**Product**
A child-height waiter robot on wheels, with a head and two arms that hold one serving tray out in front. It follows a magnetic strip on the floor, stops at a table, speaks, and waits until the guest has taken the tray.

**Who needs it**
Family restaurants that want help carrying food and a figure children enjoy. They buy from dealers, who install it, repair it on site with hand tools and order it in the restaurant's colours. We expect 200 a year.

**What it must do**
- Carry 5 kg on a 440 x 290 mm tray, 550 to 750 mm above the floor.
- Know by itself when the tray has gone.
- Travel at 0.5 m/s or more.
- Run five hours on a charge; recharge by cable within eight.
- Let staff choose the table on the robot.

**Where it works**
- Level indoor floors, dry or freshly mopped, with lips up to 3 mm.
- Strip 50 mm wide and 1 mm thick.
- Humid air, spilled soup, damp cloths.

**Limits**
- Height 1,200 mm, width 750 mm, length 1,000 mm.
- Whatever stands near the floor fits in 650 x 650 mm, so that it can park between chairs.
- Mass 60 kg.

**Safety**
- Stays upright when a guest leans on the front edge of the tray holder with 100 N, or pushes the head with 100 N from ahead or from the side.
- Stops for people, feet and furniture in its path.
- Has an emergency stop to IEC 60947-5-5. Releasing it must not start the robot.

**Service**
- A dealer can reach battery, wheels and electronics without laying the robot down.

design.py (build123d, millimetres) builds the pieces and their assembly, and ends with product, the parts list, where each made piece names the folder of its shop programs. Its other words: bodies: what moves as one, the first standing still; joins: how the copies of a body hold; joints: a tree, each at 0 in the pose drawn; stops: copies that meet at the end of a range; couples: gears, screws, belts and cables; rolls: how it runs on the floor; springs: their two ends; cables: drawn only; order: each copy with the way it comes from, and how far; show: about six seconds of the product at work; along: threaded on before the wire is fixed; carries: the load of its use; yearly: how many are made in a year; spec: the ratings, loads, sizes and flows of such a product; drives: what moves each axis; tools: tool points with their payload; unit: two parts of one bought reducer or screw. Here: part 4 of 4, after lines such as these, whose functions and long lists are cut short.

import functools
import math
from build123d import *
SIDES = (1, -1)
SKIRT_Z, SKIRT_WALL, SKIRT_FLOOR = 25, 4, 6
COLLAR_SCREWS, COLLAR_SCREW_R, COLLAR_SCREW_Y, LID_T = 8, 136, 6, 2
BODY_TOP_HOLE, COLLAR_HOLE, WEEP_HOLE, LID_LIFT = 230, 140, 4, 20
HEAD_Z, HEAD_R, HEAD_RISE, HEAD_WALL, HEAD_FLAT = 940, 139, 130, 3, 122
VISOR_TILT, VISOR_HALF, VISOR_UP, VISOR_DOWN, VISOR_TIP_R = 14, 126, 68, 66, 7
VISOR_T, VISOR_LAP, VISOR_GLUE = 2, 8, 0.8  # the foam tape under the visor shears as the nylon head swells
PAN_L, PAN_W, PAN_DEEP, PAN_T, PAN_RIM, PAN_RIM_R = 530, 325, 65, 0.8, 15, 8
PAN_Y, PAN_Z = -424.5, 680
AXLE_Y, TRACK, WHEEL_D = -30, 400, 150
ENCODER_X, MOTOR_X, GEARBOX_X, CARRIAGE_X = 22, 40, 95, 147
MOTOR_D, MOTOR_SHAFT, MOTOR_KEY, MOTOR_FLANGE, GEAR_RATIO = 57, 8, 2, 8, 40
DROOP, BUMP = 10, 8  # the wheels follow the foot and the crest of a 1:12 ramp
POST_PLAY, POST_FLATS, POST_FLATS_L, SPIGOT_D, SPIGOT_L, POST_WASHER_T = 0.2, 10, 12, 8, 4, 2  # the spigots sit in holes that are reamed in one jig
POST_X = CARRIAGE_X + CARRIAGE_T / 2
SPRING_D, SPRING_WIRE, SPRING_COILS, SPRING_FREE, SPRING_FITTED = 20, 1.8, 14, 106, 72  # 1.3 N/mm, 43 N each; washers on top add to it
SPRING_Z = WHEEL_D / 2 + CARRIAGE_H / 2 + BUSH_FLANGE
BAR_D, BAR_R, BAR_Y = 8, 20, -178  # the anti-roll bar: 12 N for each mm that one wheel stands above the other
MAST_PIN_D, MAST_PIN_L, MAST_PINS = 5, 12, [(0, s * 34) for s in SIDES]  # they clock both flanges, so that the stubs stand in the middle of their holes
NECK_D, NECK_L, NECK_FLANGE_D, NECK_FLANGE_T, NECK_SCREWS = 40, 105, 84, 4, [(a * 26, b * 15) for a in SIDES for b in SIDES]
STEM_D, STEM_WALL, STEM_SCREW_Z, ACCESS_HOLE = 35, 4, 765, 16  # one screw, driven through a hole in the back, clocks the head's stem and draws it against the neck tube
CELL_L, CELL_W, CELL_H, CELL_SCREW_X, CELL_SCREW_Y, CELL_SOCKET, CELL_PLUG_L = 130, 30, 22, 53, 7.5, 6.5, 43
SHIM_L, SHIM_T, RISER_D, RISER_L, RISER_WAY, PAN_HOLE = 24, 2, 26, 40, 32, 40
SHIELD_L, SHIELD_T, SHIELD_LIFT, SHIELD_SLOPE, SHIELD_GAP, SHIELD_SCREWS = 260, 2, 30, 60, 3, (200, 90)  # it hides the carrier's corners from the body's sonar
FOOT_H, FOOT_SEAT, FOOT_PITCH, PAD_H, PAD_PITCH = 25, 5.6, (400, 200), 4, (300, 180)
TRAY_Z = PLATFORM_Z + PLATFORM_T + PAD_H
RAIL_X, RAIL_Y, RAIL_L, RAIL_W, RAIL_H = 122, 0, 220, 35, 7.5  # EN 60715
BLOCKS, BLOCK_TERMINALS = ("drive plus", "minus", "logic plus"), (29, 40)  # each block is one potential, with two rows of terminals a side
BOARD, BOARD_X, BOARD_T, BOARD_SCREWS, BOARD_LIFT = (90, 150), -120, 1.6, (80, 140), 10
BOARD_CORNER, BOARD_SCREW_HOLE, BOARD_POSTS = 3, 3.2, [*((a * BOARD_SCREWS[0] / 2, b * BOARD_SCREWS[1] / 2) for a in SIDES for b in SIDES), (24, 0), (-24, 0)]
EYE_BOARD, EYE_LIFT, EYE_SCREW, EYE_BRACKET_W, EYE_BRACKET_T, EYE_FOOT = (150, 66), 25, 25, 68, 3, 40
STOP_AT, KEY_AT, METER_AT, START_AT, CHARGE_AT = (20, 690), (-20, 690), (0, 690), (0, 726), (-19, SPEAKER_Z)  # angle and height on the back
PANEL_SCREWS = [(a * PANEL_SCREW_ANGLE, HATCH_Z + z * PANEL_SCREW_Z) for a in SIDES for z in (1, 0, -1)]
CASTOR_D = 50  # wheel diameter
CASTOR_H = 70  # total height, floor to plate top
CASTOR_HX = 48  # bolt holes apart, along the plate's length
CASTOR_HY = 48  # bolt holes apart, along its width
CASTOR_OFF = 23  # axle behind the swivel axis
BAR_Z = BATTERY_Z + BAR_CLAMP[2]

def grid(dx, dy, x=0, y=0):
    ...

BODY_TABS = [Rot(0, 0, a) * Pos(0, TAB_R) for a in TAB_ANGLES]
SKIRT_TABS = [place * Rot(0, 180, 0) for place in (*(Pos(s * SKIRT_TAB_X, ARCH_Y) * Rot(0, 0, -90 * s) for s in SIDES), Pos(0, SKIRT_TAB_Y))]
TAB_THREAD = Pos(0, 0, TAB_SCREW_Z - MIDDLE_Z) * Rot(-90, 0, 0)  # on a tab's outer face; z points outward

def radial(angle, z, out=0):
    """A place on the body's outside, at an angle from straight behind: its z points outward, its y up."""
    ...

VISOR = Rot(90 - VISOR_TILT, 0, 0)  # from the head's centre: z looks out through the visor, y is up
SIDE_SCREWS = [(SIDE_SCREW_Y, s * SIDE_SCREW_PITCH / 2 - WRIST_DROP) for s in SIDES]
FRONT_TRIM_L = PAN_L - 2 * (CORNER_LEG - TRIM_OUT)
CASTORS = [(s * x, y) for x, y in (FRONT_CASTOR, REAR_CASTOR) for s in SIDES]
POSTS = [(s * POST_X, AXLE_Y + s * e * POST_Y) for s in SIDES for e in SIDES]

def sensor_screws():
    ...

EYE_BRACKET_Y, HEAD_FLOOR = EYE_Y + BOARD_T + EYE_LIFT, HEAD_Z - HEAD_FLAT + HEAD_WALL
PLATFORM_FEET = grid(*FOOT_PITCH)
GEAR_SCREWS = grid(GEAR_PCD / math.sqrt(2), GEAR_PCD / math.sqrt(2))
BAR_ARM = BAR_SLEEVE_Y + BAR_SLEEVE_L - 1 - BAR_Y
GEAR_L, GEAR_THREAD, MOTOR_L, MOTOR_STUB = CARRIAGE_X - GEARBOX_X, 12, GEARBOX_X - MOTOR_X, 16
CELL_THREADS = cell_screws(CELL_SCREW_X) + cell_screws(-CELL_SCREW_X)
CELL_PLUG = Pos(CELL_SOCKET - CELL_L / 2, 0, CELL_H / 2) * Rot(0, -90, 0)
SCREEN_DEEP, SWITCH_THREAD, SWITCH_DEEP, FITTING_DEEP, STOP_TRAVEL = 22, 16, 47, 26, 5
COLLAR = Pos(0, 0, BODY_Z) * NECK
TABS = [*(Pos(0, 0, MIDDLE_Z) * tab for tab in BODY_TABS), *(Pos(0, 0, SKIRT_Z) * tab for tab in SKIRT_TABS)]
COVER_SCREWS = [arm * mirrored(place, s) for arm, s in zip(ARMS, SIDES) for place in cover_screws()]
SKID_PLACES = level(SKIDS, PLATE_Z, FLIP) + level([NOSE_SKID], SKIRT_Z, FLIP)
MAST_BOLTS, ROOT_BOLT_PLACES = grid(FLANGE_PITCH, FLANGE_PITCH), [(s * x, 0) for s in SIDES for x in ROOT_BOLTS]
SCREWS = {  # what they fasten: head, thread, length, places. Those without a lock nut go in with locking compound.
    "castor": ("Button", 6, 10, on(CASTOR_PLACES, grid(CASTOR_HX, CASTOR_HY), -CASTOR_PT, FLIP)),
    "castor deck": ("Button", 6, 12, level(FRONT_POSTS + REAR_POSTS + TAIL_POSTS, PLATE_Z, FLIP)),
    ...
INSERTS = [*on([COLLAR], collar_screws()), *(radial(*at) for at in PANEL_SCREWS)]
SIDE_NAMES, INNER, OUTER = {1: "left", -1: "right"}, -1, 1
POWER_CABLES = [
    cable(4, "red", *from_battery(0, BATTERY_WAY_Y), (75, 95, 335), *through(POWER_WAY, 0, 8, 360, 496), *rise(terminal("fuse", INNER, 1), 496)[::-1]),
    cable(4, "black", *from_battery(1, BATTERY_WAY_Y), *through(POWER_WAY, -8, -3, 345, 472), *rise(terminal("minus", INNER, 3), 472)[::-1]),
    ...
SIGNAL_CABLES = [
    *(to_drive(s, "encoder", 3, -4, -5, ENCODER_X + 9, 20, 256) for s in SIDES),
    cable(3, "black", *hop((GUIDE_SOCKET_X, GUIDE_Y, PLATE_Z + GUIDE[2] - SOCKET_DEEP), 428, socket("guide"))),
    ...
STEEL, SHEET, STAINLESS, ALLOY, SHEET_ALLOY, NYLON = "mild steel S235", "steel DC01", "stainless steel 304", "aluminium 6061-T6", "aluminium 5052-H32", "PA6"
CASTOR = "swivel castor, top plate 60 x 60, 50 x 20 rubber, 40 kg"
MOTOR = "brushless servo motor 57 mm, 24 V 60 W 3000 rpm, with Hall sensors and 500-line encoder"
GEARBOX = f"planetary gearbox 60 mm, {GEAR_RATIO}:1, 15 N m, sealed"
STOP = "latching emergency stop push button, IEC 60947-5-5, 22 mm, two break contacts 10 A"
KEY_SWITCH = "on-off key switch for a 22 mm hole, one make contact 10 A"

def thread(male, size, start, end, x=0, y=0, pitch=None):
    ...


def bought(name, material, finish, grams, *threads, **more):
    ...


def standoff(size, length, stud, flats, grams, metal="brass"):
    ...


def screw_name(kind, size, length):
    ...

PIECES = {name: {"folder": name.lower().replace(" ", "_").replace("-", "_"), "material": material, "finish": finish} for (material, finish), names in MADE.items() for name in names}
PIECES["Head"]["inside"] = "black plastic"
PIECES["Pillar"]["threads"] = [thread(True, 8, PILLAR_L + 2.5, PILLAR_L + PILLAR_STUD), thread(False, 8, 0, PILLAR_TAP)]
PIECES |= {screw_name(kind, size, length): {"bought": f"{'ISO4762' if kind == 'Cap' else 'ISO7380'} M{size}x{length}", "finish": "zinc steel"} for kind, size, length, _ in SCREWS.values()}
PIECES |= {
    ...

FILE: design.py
    "Insert M5": {"bought": "INSERT M5x8"},
    "E-clip": {"bought": "DIN6799 9"},
    "Platform pad": {"bought": f"FOOT 20x{PAD_H}"},
    "Platform foot": bought(f"rubber foot 30 x {FOOT_H}, screw hole M5, 14 kg", "rubber", "black rubber", 16),  # with its moulded-in washer
    "Pan": bought(f"Gastronorm pan EN 631 GN 1/1 x {PAN_DEEP}, supplied with four 5.5 mm holes in its band and one of {PAN_HOLE} mm in its floor", STAINLESS, "stainless steel", 1600),
    "Shoulder screw": bought("shoulder screw 6 x 10, M5, ISO 7379, 12.9", "alloy steel 12.9", "blackened steel", 5.9, thread(True, 5, -2.4, -9.5)),
    "Post washer": bought(f"heavy washer DIN 7349 M5, 15 x {POST_WASHER_T}, zinc steel", "mild steel", "zinc steel", 2.4),
    "Bearing inner ring": {"bought": "BEARING 6202"},
    "Bearing outer ring": {"bought": "BEARING 6202"},
    "Circlip": bought("bore circlip DIN 472 35 x 1.5, groove 37 x 1.6", "spring steel", "blackened steel", 3.3, flexible=True),
    "Parallel key": bought("parallel key DIN6885 A 5 x 5 x 12, steel C45", "steel C45", "steel", 2.1),
    "Axle washer": bought("large or penny washer M6, 25 x 1.5, zinc steel", "zinc steel", "zinc steel", 5.4),
    "Bush": bought("flanged plain bush 12 x 14 x 15, flange 20, plastic", "PA6", "grey plastic", 1.1),
    "Castor standoff": standoff(6, CASTOR_H - SKIRT_Z, 10, 10, 30, "zinc steel"),
    "Lead clip": bought("nylon P-clip 8 mm, 10 wide, M4, black", "PA6", "black plastic", 0.75, flexible=True),
    "Mast clip": bought("nylon P-clip 12 mm, 10 wide, M4, black", "PA6", "black plastic", 0.95, flexible=True),
    "Bar clamp": bought("half of a pipe clamp DIN 3015-1, group 1a, smooth bore for 8 mm", "PP", "green plastic", 7),
    "Spring pin": bought(f"slotted spring pin ISO 8752 {MAST_PIN_D} x {MAST_PIN_L}, heavy duty, 17.54 kN", "spring steel", "blackened steel", 1.1),
    "Shield standoff": standoff(3, SHIELD_LIFT, 6, 5.5, 6.7),
    "Standoff M4": standoff(4, LID_LIFT, 8, 7, 7.2),
    "Board standoff": standoff(3, BOARD_LIFT, 6, 5.5, 2.2),
    "Eye standoff": standoff(3, EYE_LIFT, 6, 5.5, 5.6),
    "Deck grommet": bought("rubber grommet for a 30 mm hole, 30 x 24, 5 mm panel", "rubber", "black rubber", 4, flexible=True),
    "Lead grommet": bought("rubber grommet for a 14 mm hole, 14 x 9, 3 mm panel", "rubber", "black rubber", 1, flexible=True),
    "Arm grommet": bought("rubber grommet for a 18 mm hole, 18 x 14, 1.5 mm panel", "rubber", "black rubber", 1.6, flexible=True),
    "Pan grommet": bought("rubber grommet for a 40 mm hole, 40 x 32, 1 mm panel", "rubber", "black rubber", 6.5, flexible=True),
    "Access plug": bought("rubber blanking plug for a 16 mm hole, 4 mm panel", "rubber", "grey rubber", 2, flexible=True),
    "Visor tape": bought(f"double-sided acrylic foam tape, clear, {VISOR_GLUE} thick, off the roll", "foam", "clear", 4.7),
    "Castor plate": bought(CASTOR, "zinc steel", "zinc steel", 86),
    "Castor fork": bought(CASTOR, "zinc steel", "zinc steel", 93),
    "Castor wheel": bought(CASTOR, "rubber", "grey plastic", 33),
    "Motor stator": bought(MOTOR, "steel", "black paint", 520),
    "Motor rotor": bought(MOTOR, "steel", "steel", 170),
    "Encoder": bought(MOTOR, "ABS", "black plastic", 30),
    "Gearbox case": bought(GEARBOX, "steel", "aluminium", 640, *(t for p in GEAR_SCREWS for t in (thread(False, 4, 0, GEAR_THREAD, *p), thread(False, 5, GEAR_L, GEAR_L - GEAR_THREAD, *p)))),
    "Gearbox input": bought(GEARBOX, "steel", "steel", 35),
    "Gearbox output": bought(GEARBOX, "steel", "steel", 300),
    "Battery": bought("LiFePO4 battery pack 25.6 V 20 Ah, with 30 A protection board and thermistor, XT60 and XT30 sockets", "ABS", "#2b5fa8 plastic", 5600),
    "Battery plug": bought("keyed two-pole plug XT60, 30 A", "PA6", "yellow plastic", 4),
    "Charge plug": bought("keyed two-pole plug XT30, 15 A", "PA6", "yellow plastic", 1.5),
    "Fuse": bought("DIN rail fuse holder with fuse 20 A", "PA6", "white plastic", 60),
    "Logic fuse": bought("DIN rail fuse holder with fuse 3 A", "PA6", "white plastic", 60),
    "Charge fuse": bought("DIN rail fuse holder with neutral link and fuse 10 A", "PA6", "white plastic", 70),
    "Charge diode": bought("DIN rail ideal-diode module 36 V 15 A, with through minus", "PA6", "dark grey plastic", 60),
    "Circuit breaker": bought("DIN rail DC circuit breaker 16 A", "PA6", "white plastic", 110),  # its lever is drawn fixed
    "Relay": bought("DIN rail contactor, coil 12 V 2 W, two main contacts 25 A in series, one make and one mirror break auxiliary contact", "PA6", "grey plastic", 190),
    "Terminal block": bought("DIN rail distribution terminal block, one potential, 8 terminals, 32 A", "PA6", "grey plastic", 45),
    "Converter 12 V": bought("DIN rail DC-DC converter 24 V to 12 V, 15 W", "PA6", "dark grey plastic", 70),
    "Converter 5 V": bought("DIN rail DC-DC converter 24 V to 5 V, 15 W", "PA6", "dark grey plastic", 70),
    "Mounting rail": bought(f"top-hat rail EN 60715 35 x 7.5, {RAIL_L} long", "zinc steel", "zinc steel", 75),
    "Motor driver": bought("brushless servo driver 24 V, 5 A, 10 A peak, CAN, with dynamic brake", "aluminium", "black paint", 190),
    "Guide sensor": bought("magnetic guide sensor, 16 points, 12 V 1 W, CAN", "ABS", "black plastic", 110, *(thread(False, 4, 0, 8, x) for x, _ in sensor_screws()[:2])),
    "Tag reader": bought("RFID tag reader 13.56 MHz, 12 V 1 W, serial", "ABS", "dark grey plastic", 40, *(thread(False, 4, 0, 8, x) for x, _ in sensor_screws()[2:])),
    "Ultrasonic sensor": bought("ultrasonic range sensor 40 kHz, 10 mm transducers, 5 V 15 mA, with JST XH socket", "ABS", "black plastic", 14),
    "Corner sensor": bought("infrared time-of-flight range sensor, 1.3 m, 27 degrees, 12 V 20 mA, open-collector pulse output, self-adhesive", "PC", "#38080f plastic", 6),
    "Edge switch": bought(f"pressure-sensitive ribbon switch 11 x 3, {FRONT_TRIM_L:g} long, 3 N, 24 V 10 mA, with 8k2 end resistor and two-core lead, self-adhesive", "PVC", "black rubber", 22),
    "Load cell": bought("single-point load cell 20 kg, 130 x 30 x 22, IP65, with M8 socket", "aluminium", "aluminium", 180, *(thread(False, 6, 0, CELL_H, *p) for p in CELL_THREADS),
                        {"male": False, "d": 8, "pitch": 1, "from": [-CELL_L / 2, 0, CELL_H / 2], "to": list(CELL_PLUG.position)}),
    "Cell plug": bought("circular cable plug M8 A, 4 pins, straight, 30 V, 3 A", "PA6", "black plastic", 6, thread(True, 8, 0, CELL_SOCKET, pitch=1)),  # its ring is drawn fixed

    "Voice module": bought("voice playback module 5 V with 3 W amplifier, serial", "ABS", "black plastic", 25),
    "Speaker": bought("3 inch loudspeaker, 8 ohm 10 W", "zinc steel", "black plastic", 178),
    "Touch screen": bought("serial touch screen 3.5 inch, 5 V 1 W, panel mount", "ABS", "black plastic", 120),
    "Voltmeter": bought("panel voltmeter with red LED digits, 5 to 30 V, 22 mm hole", "ABS", "#5a0a10 plastic", 22, thread(True, 22, -0.5, -SWITCH_THREAD, pitch=1.5)),
    "Start button": bought("vandal-proof momentary push button for a 16 mm hole, two make contacts 3 A", "stainless steel", "stainless", 14, thread(True, 16, -0.5, -15, pitch=1)),  # its stroke isn't drawn
    "Charge socket": bought("three-pole XLR charging socket, female, 15 A, with a break contact that the plug opens, for a 22 mm hole", "zinc", "black plastic", 30, thread(True, 22, -0.5, -SWITCH_THREAD, pitch=1.5)),
    "Stop button body": bought(STOP, "PA6", "yellow plastic", 14, thread(True, 22, -0.5, -13, pitch=1.5)),
    "Stop button head": bought(STOP, "PA6", "red plastic", 14),
    "Stop contacts": bought(STOP, "PA6", "grey plastic", 28),
    "Key switch": bought(KEY_SWITCH, "PA6", "#2050c0 plastic", 12, thread(True, 22, -0.5, -13, pitch=1.5)),
    "Switch key": bought(KEY_SWITCH, "brass", "chrome", 24),
    "Key contacts": bought(KEY_SWITCH, "PA6", "grey plastic", 20),
    "Panel nut M22": bought("panel nut M22 x 1.5", "PA6", "grey plastic", 3, thread(False, 22, 0, 5, pitch=1.5)),
    "Panel nut M16": bought("panel nut M16 x 1", "brass", "chrome", 4, thread(False, 16, 0, 5, pitch=1)),
    "Serving tray": bought("serving tray 440 x 290", "PP", "#3c2622 plastic", 330, prop=True),
    "Dish": bought("divided dish", "melamine", "white plastic", 380, prop=True),
    "Bowl": bought("soup bowl", "porcelain", "white plastic", 260, prop=True),
    "Bowl lid": bought("soup bowl lid", "porcelain", "white plastic", 110, prop=True),
}


def copies(name, count, first=1):
    return [f"{name}-{first + k}" for k in range(count)]


def share(k, *pieces):
    """The copies on the left (0) or on the right (1); a piece may come with its count a side."""
    return [copy for piece in pieces for name, count in [piece if isinstance(piece, tuple) else (piece, 1)] for copy in copies(name, count, 1 + k * count)]


def screwed(role, k=None):
    """The screws of one role, or the half of them that lies on one side."""
    *size, places = SCREWS[role]
    before = sum(len(SCREWS[other][3]) for other in list(SCREWS)[:list(SCREWS).index(role)] if list(SCREWS[other][:3]) == size)
    names = copies(screw_name(*size), len(places), before + 1)
    return names if k is None else names[k * len(names) // 2:(k + 1) * len(names) // 2]


def outward(place):
    return [round(v, 4) for v in Plane(place).z_dir]


def put(names, way=None, travel=None, **how):
    return {"put": [names] if isinstance(names, str) else names, **({"from": list(way), "travel": travel} if way else {}), **how}


def drive_in(role, travel, k=None):
    """Steps for the screws of a role: those that point the same way go in together."""
    ways = {}
    for name, place in zip(screwed(role), SCREWS[role][3]):
        if name in screwed(role, k):
            ways.setdefault(tuple(outward(place)), []).append(name)
    return [put(names, way, travel) for way, names in ways.items()]


def group(name, *steps):
    return {"group": name, "steps": list(steps)}


ABOVE, BELOW, AHEAD, BEHIND = (0, 0, 1), (0, 0, -1), (0, -1, 0), (0, 1, 0)


def drive_steps(k):
    side, out, inward = SIDE_NAMES[SIDES[k]], (SIDES[k], 0, 0), (-SIDES[k], 0, 0)
    (inner, outer), spacers = zip(share(k, ("Bearing inner ring", 2)), share(k, ("Bearing outer ring", 2))), share(k, ("Inner spacer", 2))
    return [
        group(f"{side} hub", put(share(k, "Wheel hub")), put(share(k, "Tread"), out, 60)),
        group(f"{side} bearings", put(share(k, "Bearing housing")), put(list(outer), inward, 60), put(share(k, "Outer spacer"), inward, 60), put(spacers[0], inward, 60),
              put(list(inner), inward, 40), put(share(k, "Circlip"), inward, 30), put(share(k, "Axle"), inward, 70), put(spacers[1], out, 50), put(share(k, "Parallel key"), (0, SIDES[k], 0), 50)),
        group(f"{side} drive", put(share(k, "Carriage")), put(share(k, ("Bush", 2)), ABOVE, 30), put(share(k + 2, ("Bush", 2)), BELOW, 30), put(share(k, "Bar sleeve"), AHEAD, 30),
              put(share(k, "Gearbox case", "Gearbox input", "Gearbox output"), inward, 60), put(f"@{side} bearings", out, 50), *drive_in("gearbox", 90, k),
              put(share(k, "Motor stator", "Motor rotor", "Encoder"), inward, 40), *drive_in("motor", 90, k),
              put(f"@{side} hub", out, 60), put(share(k, "Axle washer"), out, 30), *drive_in("axle", 40, k)),
    ]


def castor_steps(k):
    return group(f"castors {k + 1}", put(("Castor deck-1", "Battery deck-1")[k]), *(put(share(2 * k + n, "Castor plate", "Castor fork", "Castor wheel"), BELOW, 80) for n in (0, 1)),
                 *(put(name, path=[[0, 0, -13], [0, -4 * x, 0]]) for name, (x, _) in zip(screwed("castor", k), 2 * grid(CASTOR_HX, CASTOR_HY))), put(share(k, ("Castor standoff", 4)) + (["Castor standoff-9"], copies("Castor standoff", 2, 10))[k], BELOW, 30))


def hand_inserts(k):
    return share(k, ("Insert M5", 2)) + share(k + 2, ("Insert M5", 2))


def cap_lugs(k):
    return copies("Cover lug", len(SIDE_SCREWS), len(COVER_SCREWS) + k * len(SIDE_SCREWS) + 1)


def shell_screws(first, count):
    return [put(f"Shoulder screw-{k + 1}", outward(TABS[k] * TAB_THREAD), 100) for k in range(first, first + count)]


def arm_steps(k):
    side, out, inward = SIDE_NAMES[SIDES[k]], (SIDES[k], 0, 0), (-SIDES[k], 0, 0)
    return [
        group(f"{side} arm", put(share(k, "Arm tube")), put(share(k, "Arm root"), inward, 30), put(share(k, ("Root sleeve", 2)), ABOVE, 40), put(share(k, "Arm cap"), AHEAD, 180), put(share(k, "Arm inner side"), inward, 260),
              put(share(k, "Shoulder stub"), inward, 230), put(share(k, "Shoulder ring"), inward, 230), *(put(lug, way, 60) for lug, way in zip(share(k, ("Cover lug", 3)), (ABOVE, ABOVE, BELOW))),
              put(cap_lugs(k), BEHIND, 20),
              put(share(k, "Arm grommet"), path=[[12 * SIDES[k], 0, 0], [0, 50, 0]])),
        group(f"{side} cover", put(share(k, "Arm outer side")), put(f"{side.title()} arm top-1", inward, 100), put(f"{side.title()} arm belly-1", inward, 100)),
        group(f"{side} hand", put(f"{side.title()} hand-1"), put(hand_inserts(k), inward, 30)),
    ]


def control_steps(at, front, nut, contacts=None):
    way = outward(radial(*at))
    inside = lambda reach: [[-v * reach for v in way], [0, 0, 200]]  # through the body's open top
    return [put(front, way, 60), put(nut, path=inside(125)), *([put(contacts, path=inside(100))] if contacts else [])]


NECK_WAY, VISOR_WAY = outward(COLLAR), outward(VISOR)
OUT_OF_VISOR = [200 * v for v in VISOR_WAY]
ON_RAIL = [*(f"{name}-1" for name in ("Fuse", "Circuit breaker", "Relay", "Converter 12 V", "Converter 5 V", "Logic fuse", "Charge fuse", "Charge diode")), *copies("Terminal block", len(BLOCKS))]
ORDER = [
    *(step for k in (0, 1) for step in (*drive_steps(k), castor_steps(k), *arm_steps(k))),
    group("floor sensors", put("Sensor tray-1"), put(["Guide sensor-1", "Tag reader-1"], ABOVE, 20), *drive_in("sensor", 20)),
    group("front sonar", put("Ultrasonic sensor-1"), put("Sonar gasket-1", AHEAD, 20)),
    group("middle deck", put("Middle deck-1"), put(copies("Body tab", 4), BELOW, 20), *drive_in("tab", 20), put(copies("Deck grommet", 4), ABOVE, 20),
          put(copies("Motor driver", 2), ABOVE, 20), *drive_in("driver", 40),
          put(copies("Standoff M4", 2, COLLAR_SCREWS + 1), BELOW, 30), put(copies("Lead clip", 2), BELOW, 20), *drive_in("lead clip", 20)),
    group("mast", put("Mast flange-1"), put("Mast-1", ABOVE, 20), put("Mast flange-2", ABOVE, 20)),
    group("crossbar", put("Crossbar-1"), put(copies("Crossbar sleeve", 4), ABOVE, 50), put("Crossbar seat-1", BELOW, 20), put("Neck tube-1", ABOVE, 20)),
    group("stem", put("Neck flange-1"), put("Neck stem-1", BELOW, 20)),
    group("eye bracket", put("Eye bracket-1"), put(copies("Clinch nut M5", 4), ABOVE, 200), put("Lead grommet-1", AHEAD, 20)),
    group("head", put("Head-1"), put("@eye bracket", VISOR_WAY, 260, turn={"at": [0, EYE_BRACKET_Y - 1, HEAD_Z - 25], "axis": [1, 0, 0], "angle": 90 - VISOR_TILT}),
          put("@stem", BELOW, 30), *drive_in("neck", 160),
          put(copies("Eye standoff", 2), path=[[0, -15, 0], [0, 0, 10], OUT_OF_VISOR]), put("Eye board-1", path=[[0, -5, 10], OUT_OF_VISOR]),
          put(screwed("eyes"), path=[[0, -15, 0], [0, 0, 15], OUT_OF_VISOR]), put("Visor tape-1", VISOR_WAY, 120), put("Visor-1", VISOR_WAY, 120)),
    *(group(f"strap {k}", put(f"Battery strap-{k}"), put(f"Battery pad-{k}", BELOW, 100)) for k in (1, 2)),
    group("top deck", put("Top deck-1"), put(copies("Deck grommet", 2, 5), ABOVE, 20), put("Mounting rail-1", ABOVE, 20), *drive_in("rail", 20),
          put(ON_RAIL, ABOVE, 30),
          put(copies("Board standoff", len(BOARD_POSTS)), ABOVE, 90), put("Main board-1", ABOVE, 90), *drive_in("board", 90), put("Voice module-1", ABOVE, 90), *drive_in("voice", 90),
          put("Speaker bracket-1", ABOVE, 90), *drive_in("speaker bracket", 120), put("Speaker-1", BEHIND, 60), *drive_in("speaker", 30),
          put("@mast", ABOVE, 120), put(copies("Spring pin", 2), ABOVE, 30), *drive_in("mast foot", 100), put(copies("Lock nut M8", 4, 5), BELOW, 30), put("@crossbar", ABOVE, 30), put(copies("Spring pin", 2, 3), ABOVE, 30), *drive_in("mast top", 80),
          *(put(nut, path=[[0, 0, -30], [0, 8 * y, 0]]) for nut, (_, y) in zip(copies("Lock nut M8", 4, 9), MAST_BOLTS))),
    group("body", put("Body-1"), put(copies("Insert M4", COLLAR_SCREWS), NECK_WAY, 60), *(put(name, outward(radial(*at)), 50) for name, at in zip(copies("Insert M4", len(PANEL_SCREWS), COLLAR_SCREWS + 1), PANEL_SCREWS)),
          put("@front sonar", path=[[0, 40, 0], [0, 0, -200]])),
    group("carrier", put("Carrier-1"), put("Ultrasonic sensor-2", AHEAD, 30), *drive_in("pan sonar", 40), put(copies("Lock nut M3", 2), path=[[0, 15, 0], [0, 0, -30]]),
          put("Cell shim-1", BELOW, 50), put("Load cell-1", BELOW, 50), *drive_in("cell", 80), put(copies("Shield standoff", 4), BELOW, 50)),
    group("platform", put("Platform-1"), put(copies("Clinch nut M5", 4, 5), ABOVE, 20), put(copies("Platform foot", 4), BELOW, 20), *drive_in("platform", 40), put(copies("Platform pad", 4), ABOVE, 40)),
    group("pan", put("Pan-1"), put("Pan grommet-1", ABOVE, 80), put("Front trim-1", AHEAD, 20), put("Edge switch-1", AHEAD, 20), *(put(f"Side trim-{k + 1}", (s, 0, 0), 20) for k, s in enumerate(SIDES)),
          *(put(f"Corner guard-{k + 1}", (s * 0.7071, -0.7071, 0), 50) for k, s in enumerate(SIDES)), put(copies("Corner sensor", 2), BELOW, 60)),
    group("anti-roll bar", put("Anti-roll bar-1"), put(copies("Bar clamp", 2), BELOW, 20), put(copies("Bar clamp", 2, 3), ABOVE, 20)),
    group("back panel", put("Back panel-1"), put("Screen seat-1", BEHIND, 20), put("Screen gasket-1", BEHIND, 20), put("Touch screen-1", BEHIND, 40), *drive_in("screen", 20), put(copies("Lock nut M3", 2, 3), AHEAD, 50),
          put("Charge socket-1", outward(radial(*CHARGE_AT)), 50), put("Panel nut M22-4", [-v for v in outward(radial(*CHARGE_AT))], 60)),
    put("Bottom plate-1"), put(copies("Body tab", 3, 5), ABOVE, 30), *drive_in("skirt tab", 30),
    put("@castors 1", ABOVE, 80), put("@castors 2", ABOVE, 80), *drive_in("castor deck", 30), *(put(copies(name, len(SKID_PLACES)), BELOW, 30) for name in ("Skid", "Skid washer")), *drive_in("skid", 40), put("@floor sensors", BELOW, 50), *drive_in("sensor tray", 40),
    put(copies("Battery stop", 3), ABOVE, 40), put("Battery-1", ABOVE, 60), put("@strap 1", ABOVE, 120), put("@strap 2", ABOVE, 120), *drive_in("battery", 120),
    put("Battery plug-1", (1, 0, 0), 30), put("Charge plug-1", (-1, 0, 0), 30),
    put(copies("Post", 4), ABOVE, 180), put(copies("Post washer", 4), BELOW, 30), *drive_in("post foot", 50), put(copies("Buffer", 4), ABOVE, 200), put("@left drive", ABOVE, 220), put("@right drive", ABOVE, 220),
    put(copies("Spring", 4), ABOVE, 120), put(copies("Spring retainer", 4), ABOVE, 120), put(copies("E-clip", 4), (-1, 0, 0), 30), put("@anti-roll bar", AHEAD, 180), *drive_in("bar clamp", 60),
    put(copies("Pillar", 4), ABOVE, 200), *drive_in("pillar", 50), put("@middle deck", ABOVE, 60), put(copies("Post washer", 4, 5), ABOVE, 60), *drive_in("post top", 160), put(copies("Pillar", 4, 5), ABOVE, 160),
    put("@top deck", ABOVE, 40), put(copies("Lock nut M8", 4), ABOVE, 450),
    put("@body", ABOVE, 660), *shell_screws(0, len(BODY_TABS)), put("Skirt-1", ABOVE, 830), *shell_screws(len(BODY_TABS), len(SKIRT_TABS)),
    *control_steps(START_AT, "Start button-1", "Panel nut M16-1"), *control_steps(METER_AT, "Voltmeter-1", "Panel nut M22-3"),
    *control_steps(STOP_AT, ["Stop button body-1", "Stop button head-1"], "Panel nut M22-1", "Stop contacts-1"),
    *control_steps(KEY_AT, ["Key switch-1", "Switch key-1"], "Panel nut M22-2", "Key contacts-1"),
    put("@left arm", (1, 0, 0), 260), put("@right arm", (-1, 0, 0), 260), *drive_in("root", 220),
    put("@left cover", (1, 0, 0), 100), put("@right cover", (-1, 0, 0), 100), *drive_in("cover", 40),
    put("@left hand", AHEAD, 180), put("@right hand", AHEAD, 180), put(copies("Tapping screw", 2), BELOW, 60),
    put("@carrier", BELOW, 120), *(put(name, path=[[30 * v for v in outward(place)], [0, 0, 200]]) for name, place in zip(screwed("carrier"), SCREWS["carrier"][3])),
    put("Cell plug-1", path=[[-20, 0, 0], [0, 0, -60]]), put("Sonar shield-1", BELOW, 60), *drive_in("shield", 30), put("@pan", AHEAD, 330),
    *(put(name, path=[[30 * v for v in outward(place)], [0, 0, 200]]) for name, place in zip(screwed("pan"), SCREWS["pan"][3])),
    put("Collar-1", NECK_WAY, 60), put(copies("Standoff M4", COLLAR_SCREWS), NECK_WAY, 60), put("Neck seal-1", NECK_WAY, 60), put("Collar lid-1", NECK_WAY, 60), *drive_in("lid", 40),
    put("@head", ABOVE, 200), *drive_in("stem", 220), put("Access plug-1", outward(radial(0, STEM_SCREW_Z)), 40), put("Mast clip-1", BEHIND, 220), put("Tapping screw-3", BEHIND, 220),
    put("@back panel", BEHIND, 140), *drive_in("panel", 120),
    put("Cell riser-1", ABOVE, 90), put("@platform", ABOVE, 60), *drive_in("riser", 80), put("Serving tray-1", ABOVE, 60), put(["Dish-1", "Bowl-1"], ABOVE, 60), put("Bowl lid-1", ABOVE, 30),
]

BODIES, JOINTS, JOINS, STOPS, SPRINGS = {"frame": ["Bottom plate-1"]}, [], [], [], []
for k, s in enumerate(SIDES):
    side, axle = SIDE_NAMES[s], [s * TRACK / 2, AXLE_Y, WHEEL_D / 2]
    BODIES |= {
        f"{side} carriage": [*share(k, "Carriage", ("Bush", 2), "Bar sleeve", "Gearbox case", "Motor stator", "Encoder", "Bearing housing", ("Bearing outer ring", 2), "Outer spacer", "Circlip"), *share(k + 2, ("Bush", 2)), *screwed("gearbox", k), *screwed("motor", k)],
        f"{side} wheel": [*share(k, "Axle", ("Bearing inner ring", 2), ("Inner spacer", 2), "Parallel key", "Wheel hub", "Tread", "Axle washer", "Gearbox output"), *screwed("axle", k)],
        f"{side} rotor": share(k, "Motor rotor", "Gearbox input"),
    }
    JOINTS += [
        {"name": f"{side} suspension", "type": "slide", "on": "frame", "moves": f"{side} carriage", "at": [s * POST_X, AXLE_Y, WHEEL_D / 2], "axis": ABOVE, "range": [-DROOP, BUMP]},
        {"name": f"{side} wheel", "type": "hinge", "on": f"{side} carriage", "moves": f"{side} wheel", "at": axle, "axis": [1, 0, 0]},
        {"name": f"{side} rotor", "type": "hinge", "on": f"{side} carriage", "moves": f"{side} rotor", "at": [s * MOTOR_X, *axle[1:]], "axis": [1, 0, 0]},
    ]
    STOPS += [{"joint": f"{side} suspension", "at": BUMP, "between": [f"Bush-{2 * k + 1}", f"Spring retainer-{2 * k + 1}"]},
              {"joint": f"{side} suspension", "at": -DROOP, "between": [f"Bush-{2 * k + 5}", f"Buffer-{2 * k + 1}"]}]
    SPRINGS += [{"copy": name, "from": [f"{side} carriage", [*at, SPRING_Z]], "to": ["frame", [*at, SPRING_Z + SPRING_FITTED]]} for name, at in zip(share(k, ("Spring", 2)), POSTS[2 * k:])]
    JOINS += [[*share(k, a, b), "weld"] for a, b in (("Arm root", "Arm tube"), ("Arm cap", "Arm tube"), ("Arm inner side", "Arm root"), ("Shoulder stub", "Arm inner side"), ("Shoulder ring", "Arm inner side"))]  # TIG, as are all welds
    JOINS += [[sleeve, tube, "weld"] for name, tube in (("Root sleeve", f"Arm root-{k + 1}"), ("Crossbar sleeve", "Crossbar-1")) for sleeve in share(k, (name, 2))]
    JOINS += [[lug, *share(k, "Arm inner side"), "weld"] for lug in share(k, ("Cover lug", 3))]
    JOINS += [[lug, *share(k, "Arm cap"), "weld"] for lug in cap_lugs(k)]
    JOINS += [[f"{side.title()} arm {strip}-1", *share(k, "Arm outer side"), "weld"] for strip in ("top", "belly")]
    JOINS += [[bush, *share(k, "Carriage"), "press"] for bush in share(k, ("Bush", 2), "Bar sleeve") + share(k + 2, ("Bush", 2))]
    JOINS += [[ring_, *share(k, "Axle"), "press"] for ring_ in share(k, ("Bearing inner ring", 2))]
    JOINS += [[insert, f"{side.title()} hand-1", "press"] for insert in hand_inserts(k)]
    JOINS += [[*share(k, "Tread", "Wheel hub"), "overmould"], [*share(k, "Circlip", "Bearing housing"), "snap"], [*share(k, "Battery pad", "Battery strap"), "glue"]]
    JOINS += [[name, "Pan-1", "glue"] for name in share(k, "Side trim", "Corner guard")]
    JOINS += [[*share(k, "Corner sensor", "Corner guard"), "glue"]]
SPRINGS += [{"copy": "Anti-roll bar-1", "from": ["left carriage", [POST_X, BAR_Y + BAR_ARM, BAR_Z]], "to": ["right carriage", [-POST_X, BAR_Y + BAR_ARM, BAR_Z]]}]
CORNERS = [f"{end} {side}" for end in ("front", "rear") for side in SIDE_NAMES.values()]
for k, (corner, (x, y)) in enumerate(zip(CORNERS, CASTORS)):
    BODIES |= {f"{corner} fork": share(k, "Castor fork"), f"{corner} castor": share(k, "Castor wheel")}
    JOINTS += [{"name": f"{corner} swivel", "type": "hinge", "on": "frame", "moves": f"{corner} fork", "at": [x, y, CASTOR_H], "axis": ABOVE},
               {"name": f"{corner} castor", "type": "hinge", "on": f"{corner} fork", "moves": f"{corner} castor", "at": [x, y + CASTOR_OFF, CASTOR_D / 2], "axis": [1, 0, 0]}]
JOINS += [[a, b, "weld"] for a, b in (("Mast flange-1", "Mast-1"), ("Mast flange-2", "Mast-1"), ("Crossbar seat-1", "Crossbar-1"), ("Neck tube-1", "Crossbar-1"), ("Neck flange-1", "Neck stem-1"))]
JOINS += [[insert, "Body-1", "press"] for insert in copies("Insert M4", len(INSERTS))]  # knurled and melted in, as in the hands
JOINS += [[f"E-clip-{k}", f"Post-{k}", "snap"] for k in range(1, 5)]
JOINS += [[name, "Platform-1", "glue"] for name in copies("Platform pad", 4)]
JOINS += [[name, "Mounting rail-1", "snap"] for name in ON_RAIL]
JOINS += [[name, "Eye bracket-1" if k < len(NECK_SCREWS) else "Platform-1", "press"] for k, name in enumerate(copies("Clinch nut M5", len(NECK_SCREWS + PLATFORM_FEET)))]
JOINS += [[name, f"Mast flange-{k // len(MAST_PINS) + 1}", "press"] for k, name in enumerate(copies("Spring pin", 2 * len(MAST_PINS)))]
JOINS += [[name, "Battery-1", "press"] for name in ("Battery plug-1", "Charge plug-1")]  # held by their spring contacts
JOINS += [["Neck seal-1", "Collar-1", "glue"], ["Screen seat-1", "Back panel-1", "glue"], ["Edge switch-1", "Front trim-1", "glue"]]
JOINS += [["Sonar gasket-1", "Ultrasonic sensor-1", "glue"], ["Sonar gasket-1", "Body-1", "glue"]]
JOINS += [["Visor tape-1", "Head-1", "glue"], ["Visor-1", "Visor tape-1", "glue"]]  # a thread cuts the tape when the eye board is changed
JOINS += [["Front trim-1", "Pan-1", "glue"], ["Dish-1", "Serving tray-1", "rests"], ["Bowl-1", "Serving tray-1", "rests"], ["Bowl lid-1", "Bowl-1", "rests"]]
BODIES |= {"stop head": ["Stop button head-1"], "key": ["Switch key-1"], "meal": ["Serving tray-1", "Dish-1", "Bowl-1", "Bowl lid-1"]}
JOINTS += [
    {"name": "stop button", "type": "slide", "on": "frame", "moves": "stop head", "at": radial(*STOP_AT).position, "axis": [-v for v in outward(radial(*STOP_AT))], "range": [0, STOP_TRAVEL]},
    {"name": "key", "type": "hinge", "on": "frame", "moves": "key", "at": radial(*KEY_AT).position, "axis": [-v for v in outward(radial(*KEY_AT))], "range": [0, 90]},
    {"name": "tray", "type": "slide", "on": "frame", "moves": "meal", "at": [0, PAN_Y, TRAY_Z], "axis": ABOVE, "range": [0, 120], "loose": True},
]
HAND_FORCE = 100  # a guest who leans on the pan or pushes the head
PAYLOAD_KG, MOTOR_TORQUE, MOTOR_RPM, GEAR_EFFICIENCY = 5, 0.19, 3000, 0.85
WHEEL_TORQUE = round(MOTOR_TORQUE * GEAR_RATIO * GEAR_EFFICIENCY, 1)

product = {
    "name": "Tray-carrying waiter robot",
    "yearly": 200,
    "pieces": PIECES,
    "bodies": BODIES,
    "joins": JOINS,
    "joints": JOINTS,
    "stops": STOPS,
    "springs": SPRINGS,
    "couples": [{"follows": f"{side} rotor", "drive": f"{side} wheel", "ratio": GEAR_RATIO, "between": share(k, "Gearbox input", "Gearbox output"), "unit": True} for k, side in enumerate(SIDE_NAMES.values())],
    "drives": [{"joint": f"{side} wheel", "by": share(k, "Motor stator", "Motor rotor"), "rated": WHEEL_TORQUE, "peak": 2 * WHEEL_TORQUE, "speed": 6 * MOTOR_RPM / GEAR_RATIO, "brake": False} for k, side in enumerate(SIDE_NAMES.values())],
    "rolls": {"along": AHEAD, "wheels": [["left wheel", "Tread-1"], ["right wheel", "Tread-2"], *([f"{corner} castor", wheel] for corner, wheel in zip(CORNERS, copies("Castor wheel", 4)))]},
    "tools": [{"on": "Platform-1", "at": [0, PAN_Y, TRAY_Z], "payload_kg": PAYLOAD_KG}],
    "carries": [{"on": ["Platform-1"], "newtons": 10 * PAYLOAD_KG}],
    # 24 V, 30 A: battery with its protection board > keyed XT60 plug > fuse 20 A > breaker 16 A. All returns meet on the minus block.
    # Charging, 29.2 V, 7 A: socket 15 A > diode, so that the socket is dead without a charger > charge fuse 10 A > keyed XT30 plug > the battery's charge port.
    # 24 V drives, 12.5 A at peak: breaker > the relay's two main contacts > drive plus block > two drivers (1.5 mm2) > each motor (three phases) and its encoder and Hall sensors.
    # 24 V logic, 1.5 A: breaker > logic fuse 3 A > key switch > logic plus block > both converters, the voltmeter and the main board's battery input.
    # 12 V, 1.25 A: the main board's fuse and clamp diode, and from there guide sensor (CAN), tag reader (serial), both corner sensors, eye board and the relay's coil.
    # 5 V, 3 A: touch screen and voice module (both serial to the main board); the voice module drives the speaker.
    # Main board: CAN to both drivers; two ultrasonic sensors, two corner sensors, edge switch, load cell, charger, stop, start and the relay's mirror contact each on an input of its own.
    # The relay's coil: 12 V > the charge socket's break contact > the stop button's two contacts > start button, or the relay's own holding contact > coil > the board's transistor.
    # So a charger's plug, the stop button or a broken wire drops the relay, and the drivers short the windings. Only the start button pulls it in again, and only if the mirror contact has closed.
    # The range sensors slow the robot to a creep, and then stop it. A touch on the edge switch, or a break in its lead, turns the board's transistor off.
    # Leads of two to eight cores are drawn as one cable, without their JST plugs
    "cables": POWER_CABLES + SIGNAL_CABLES,
    "order": ORDER,
    "show": [{"light": True, "seconds": 0.5}, {"move": {"roll": 600}, "seconds": 2.5}, {"move": {"tray": 100}, "seconds": 1}, {"move": {"tray": 0}, "seconds": 1}, {"move": {"roll": 900}, "seconds": 1.5}],
    "spec": {"grams": 53000, "volts": 24, "watts": 70, "run_hours": 5,
             "loads": [{"on": "Pan-1", "newtons": HAND_FORCE, "way": BELOW, "at": [0, PAN_Y - PAN_W / 2 + PAN_RIM, PAN_Z]},
                       {"on": "Head-1", "newtons": HAND_FORCE, "way": BEHIND, "at": [0, -HEAD_R / 2, HEAD_Z + HEAD_RISE * 0.86]},
                       {"on": "Head-1", "newtons": HAND_FORCE, "way": [1, 0, 0], "at": [-HEAD_R / 2, 0, HEAD_Z + HEAD_RISE * 0.86]}]},
}
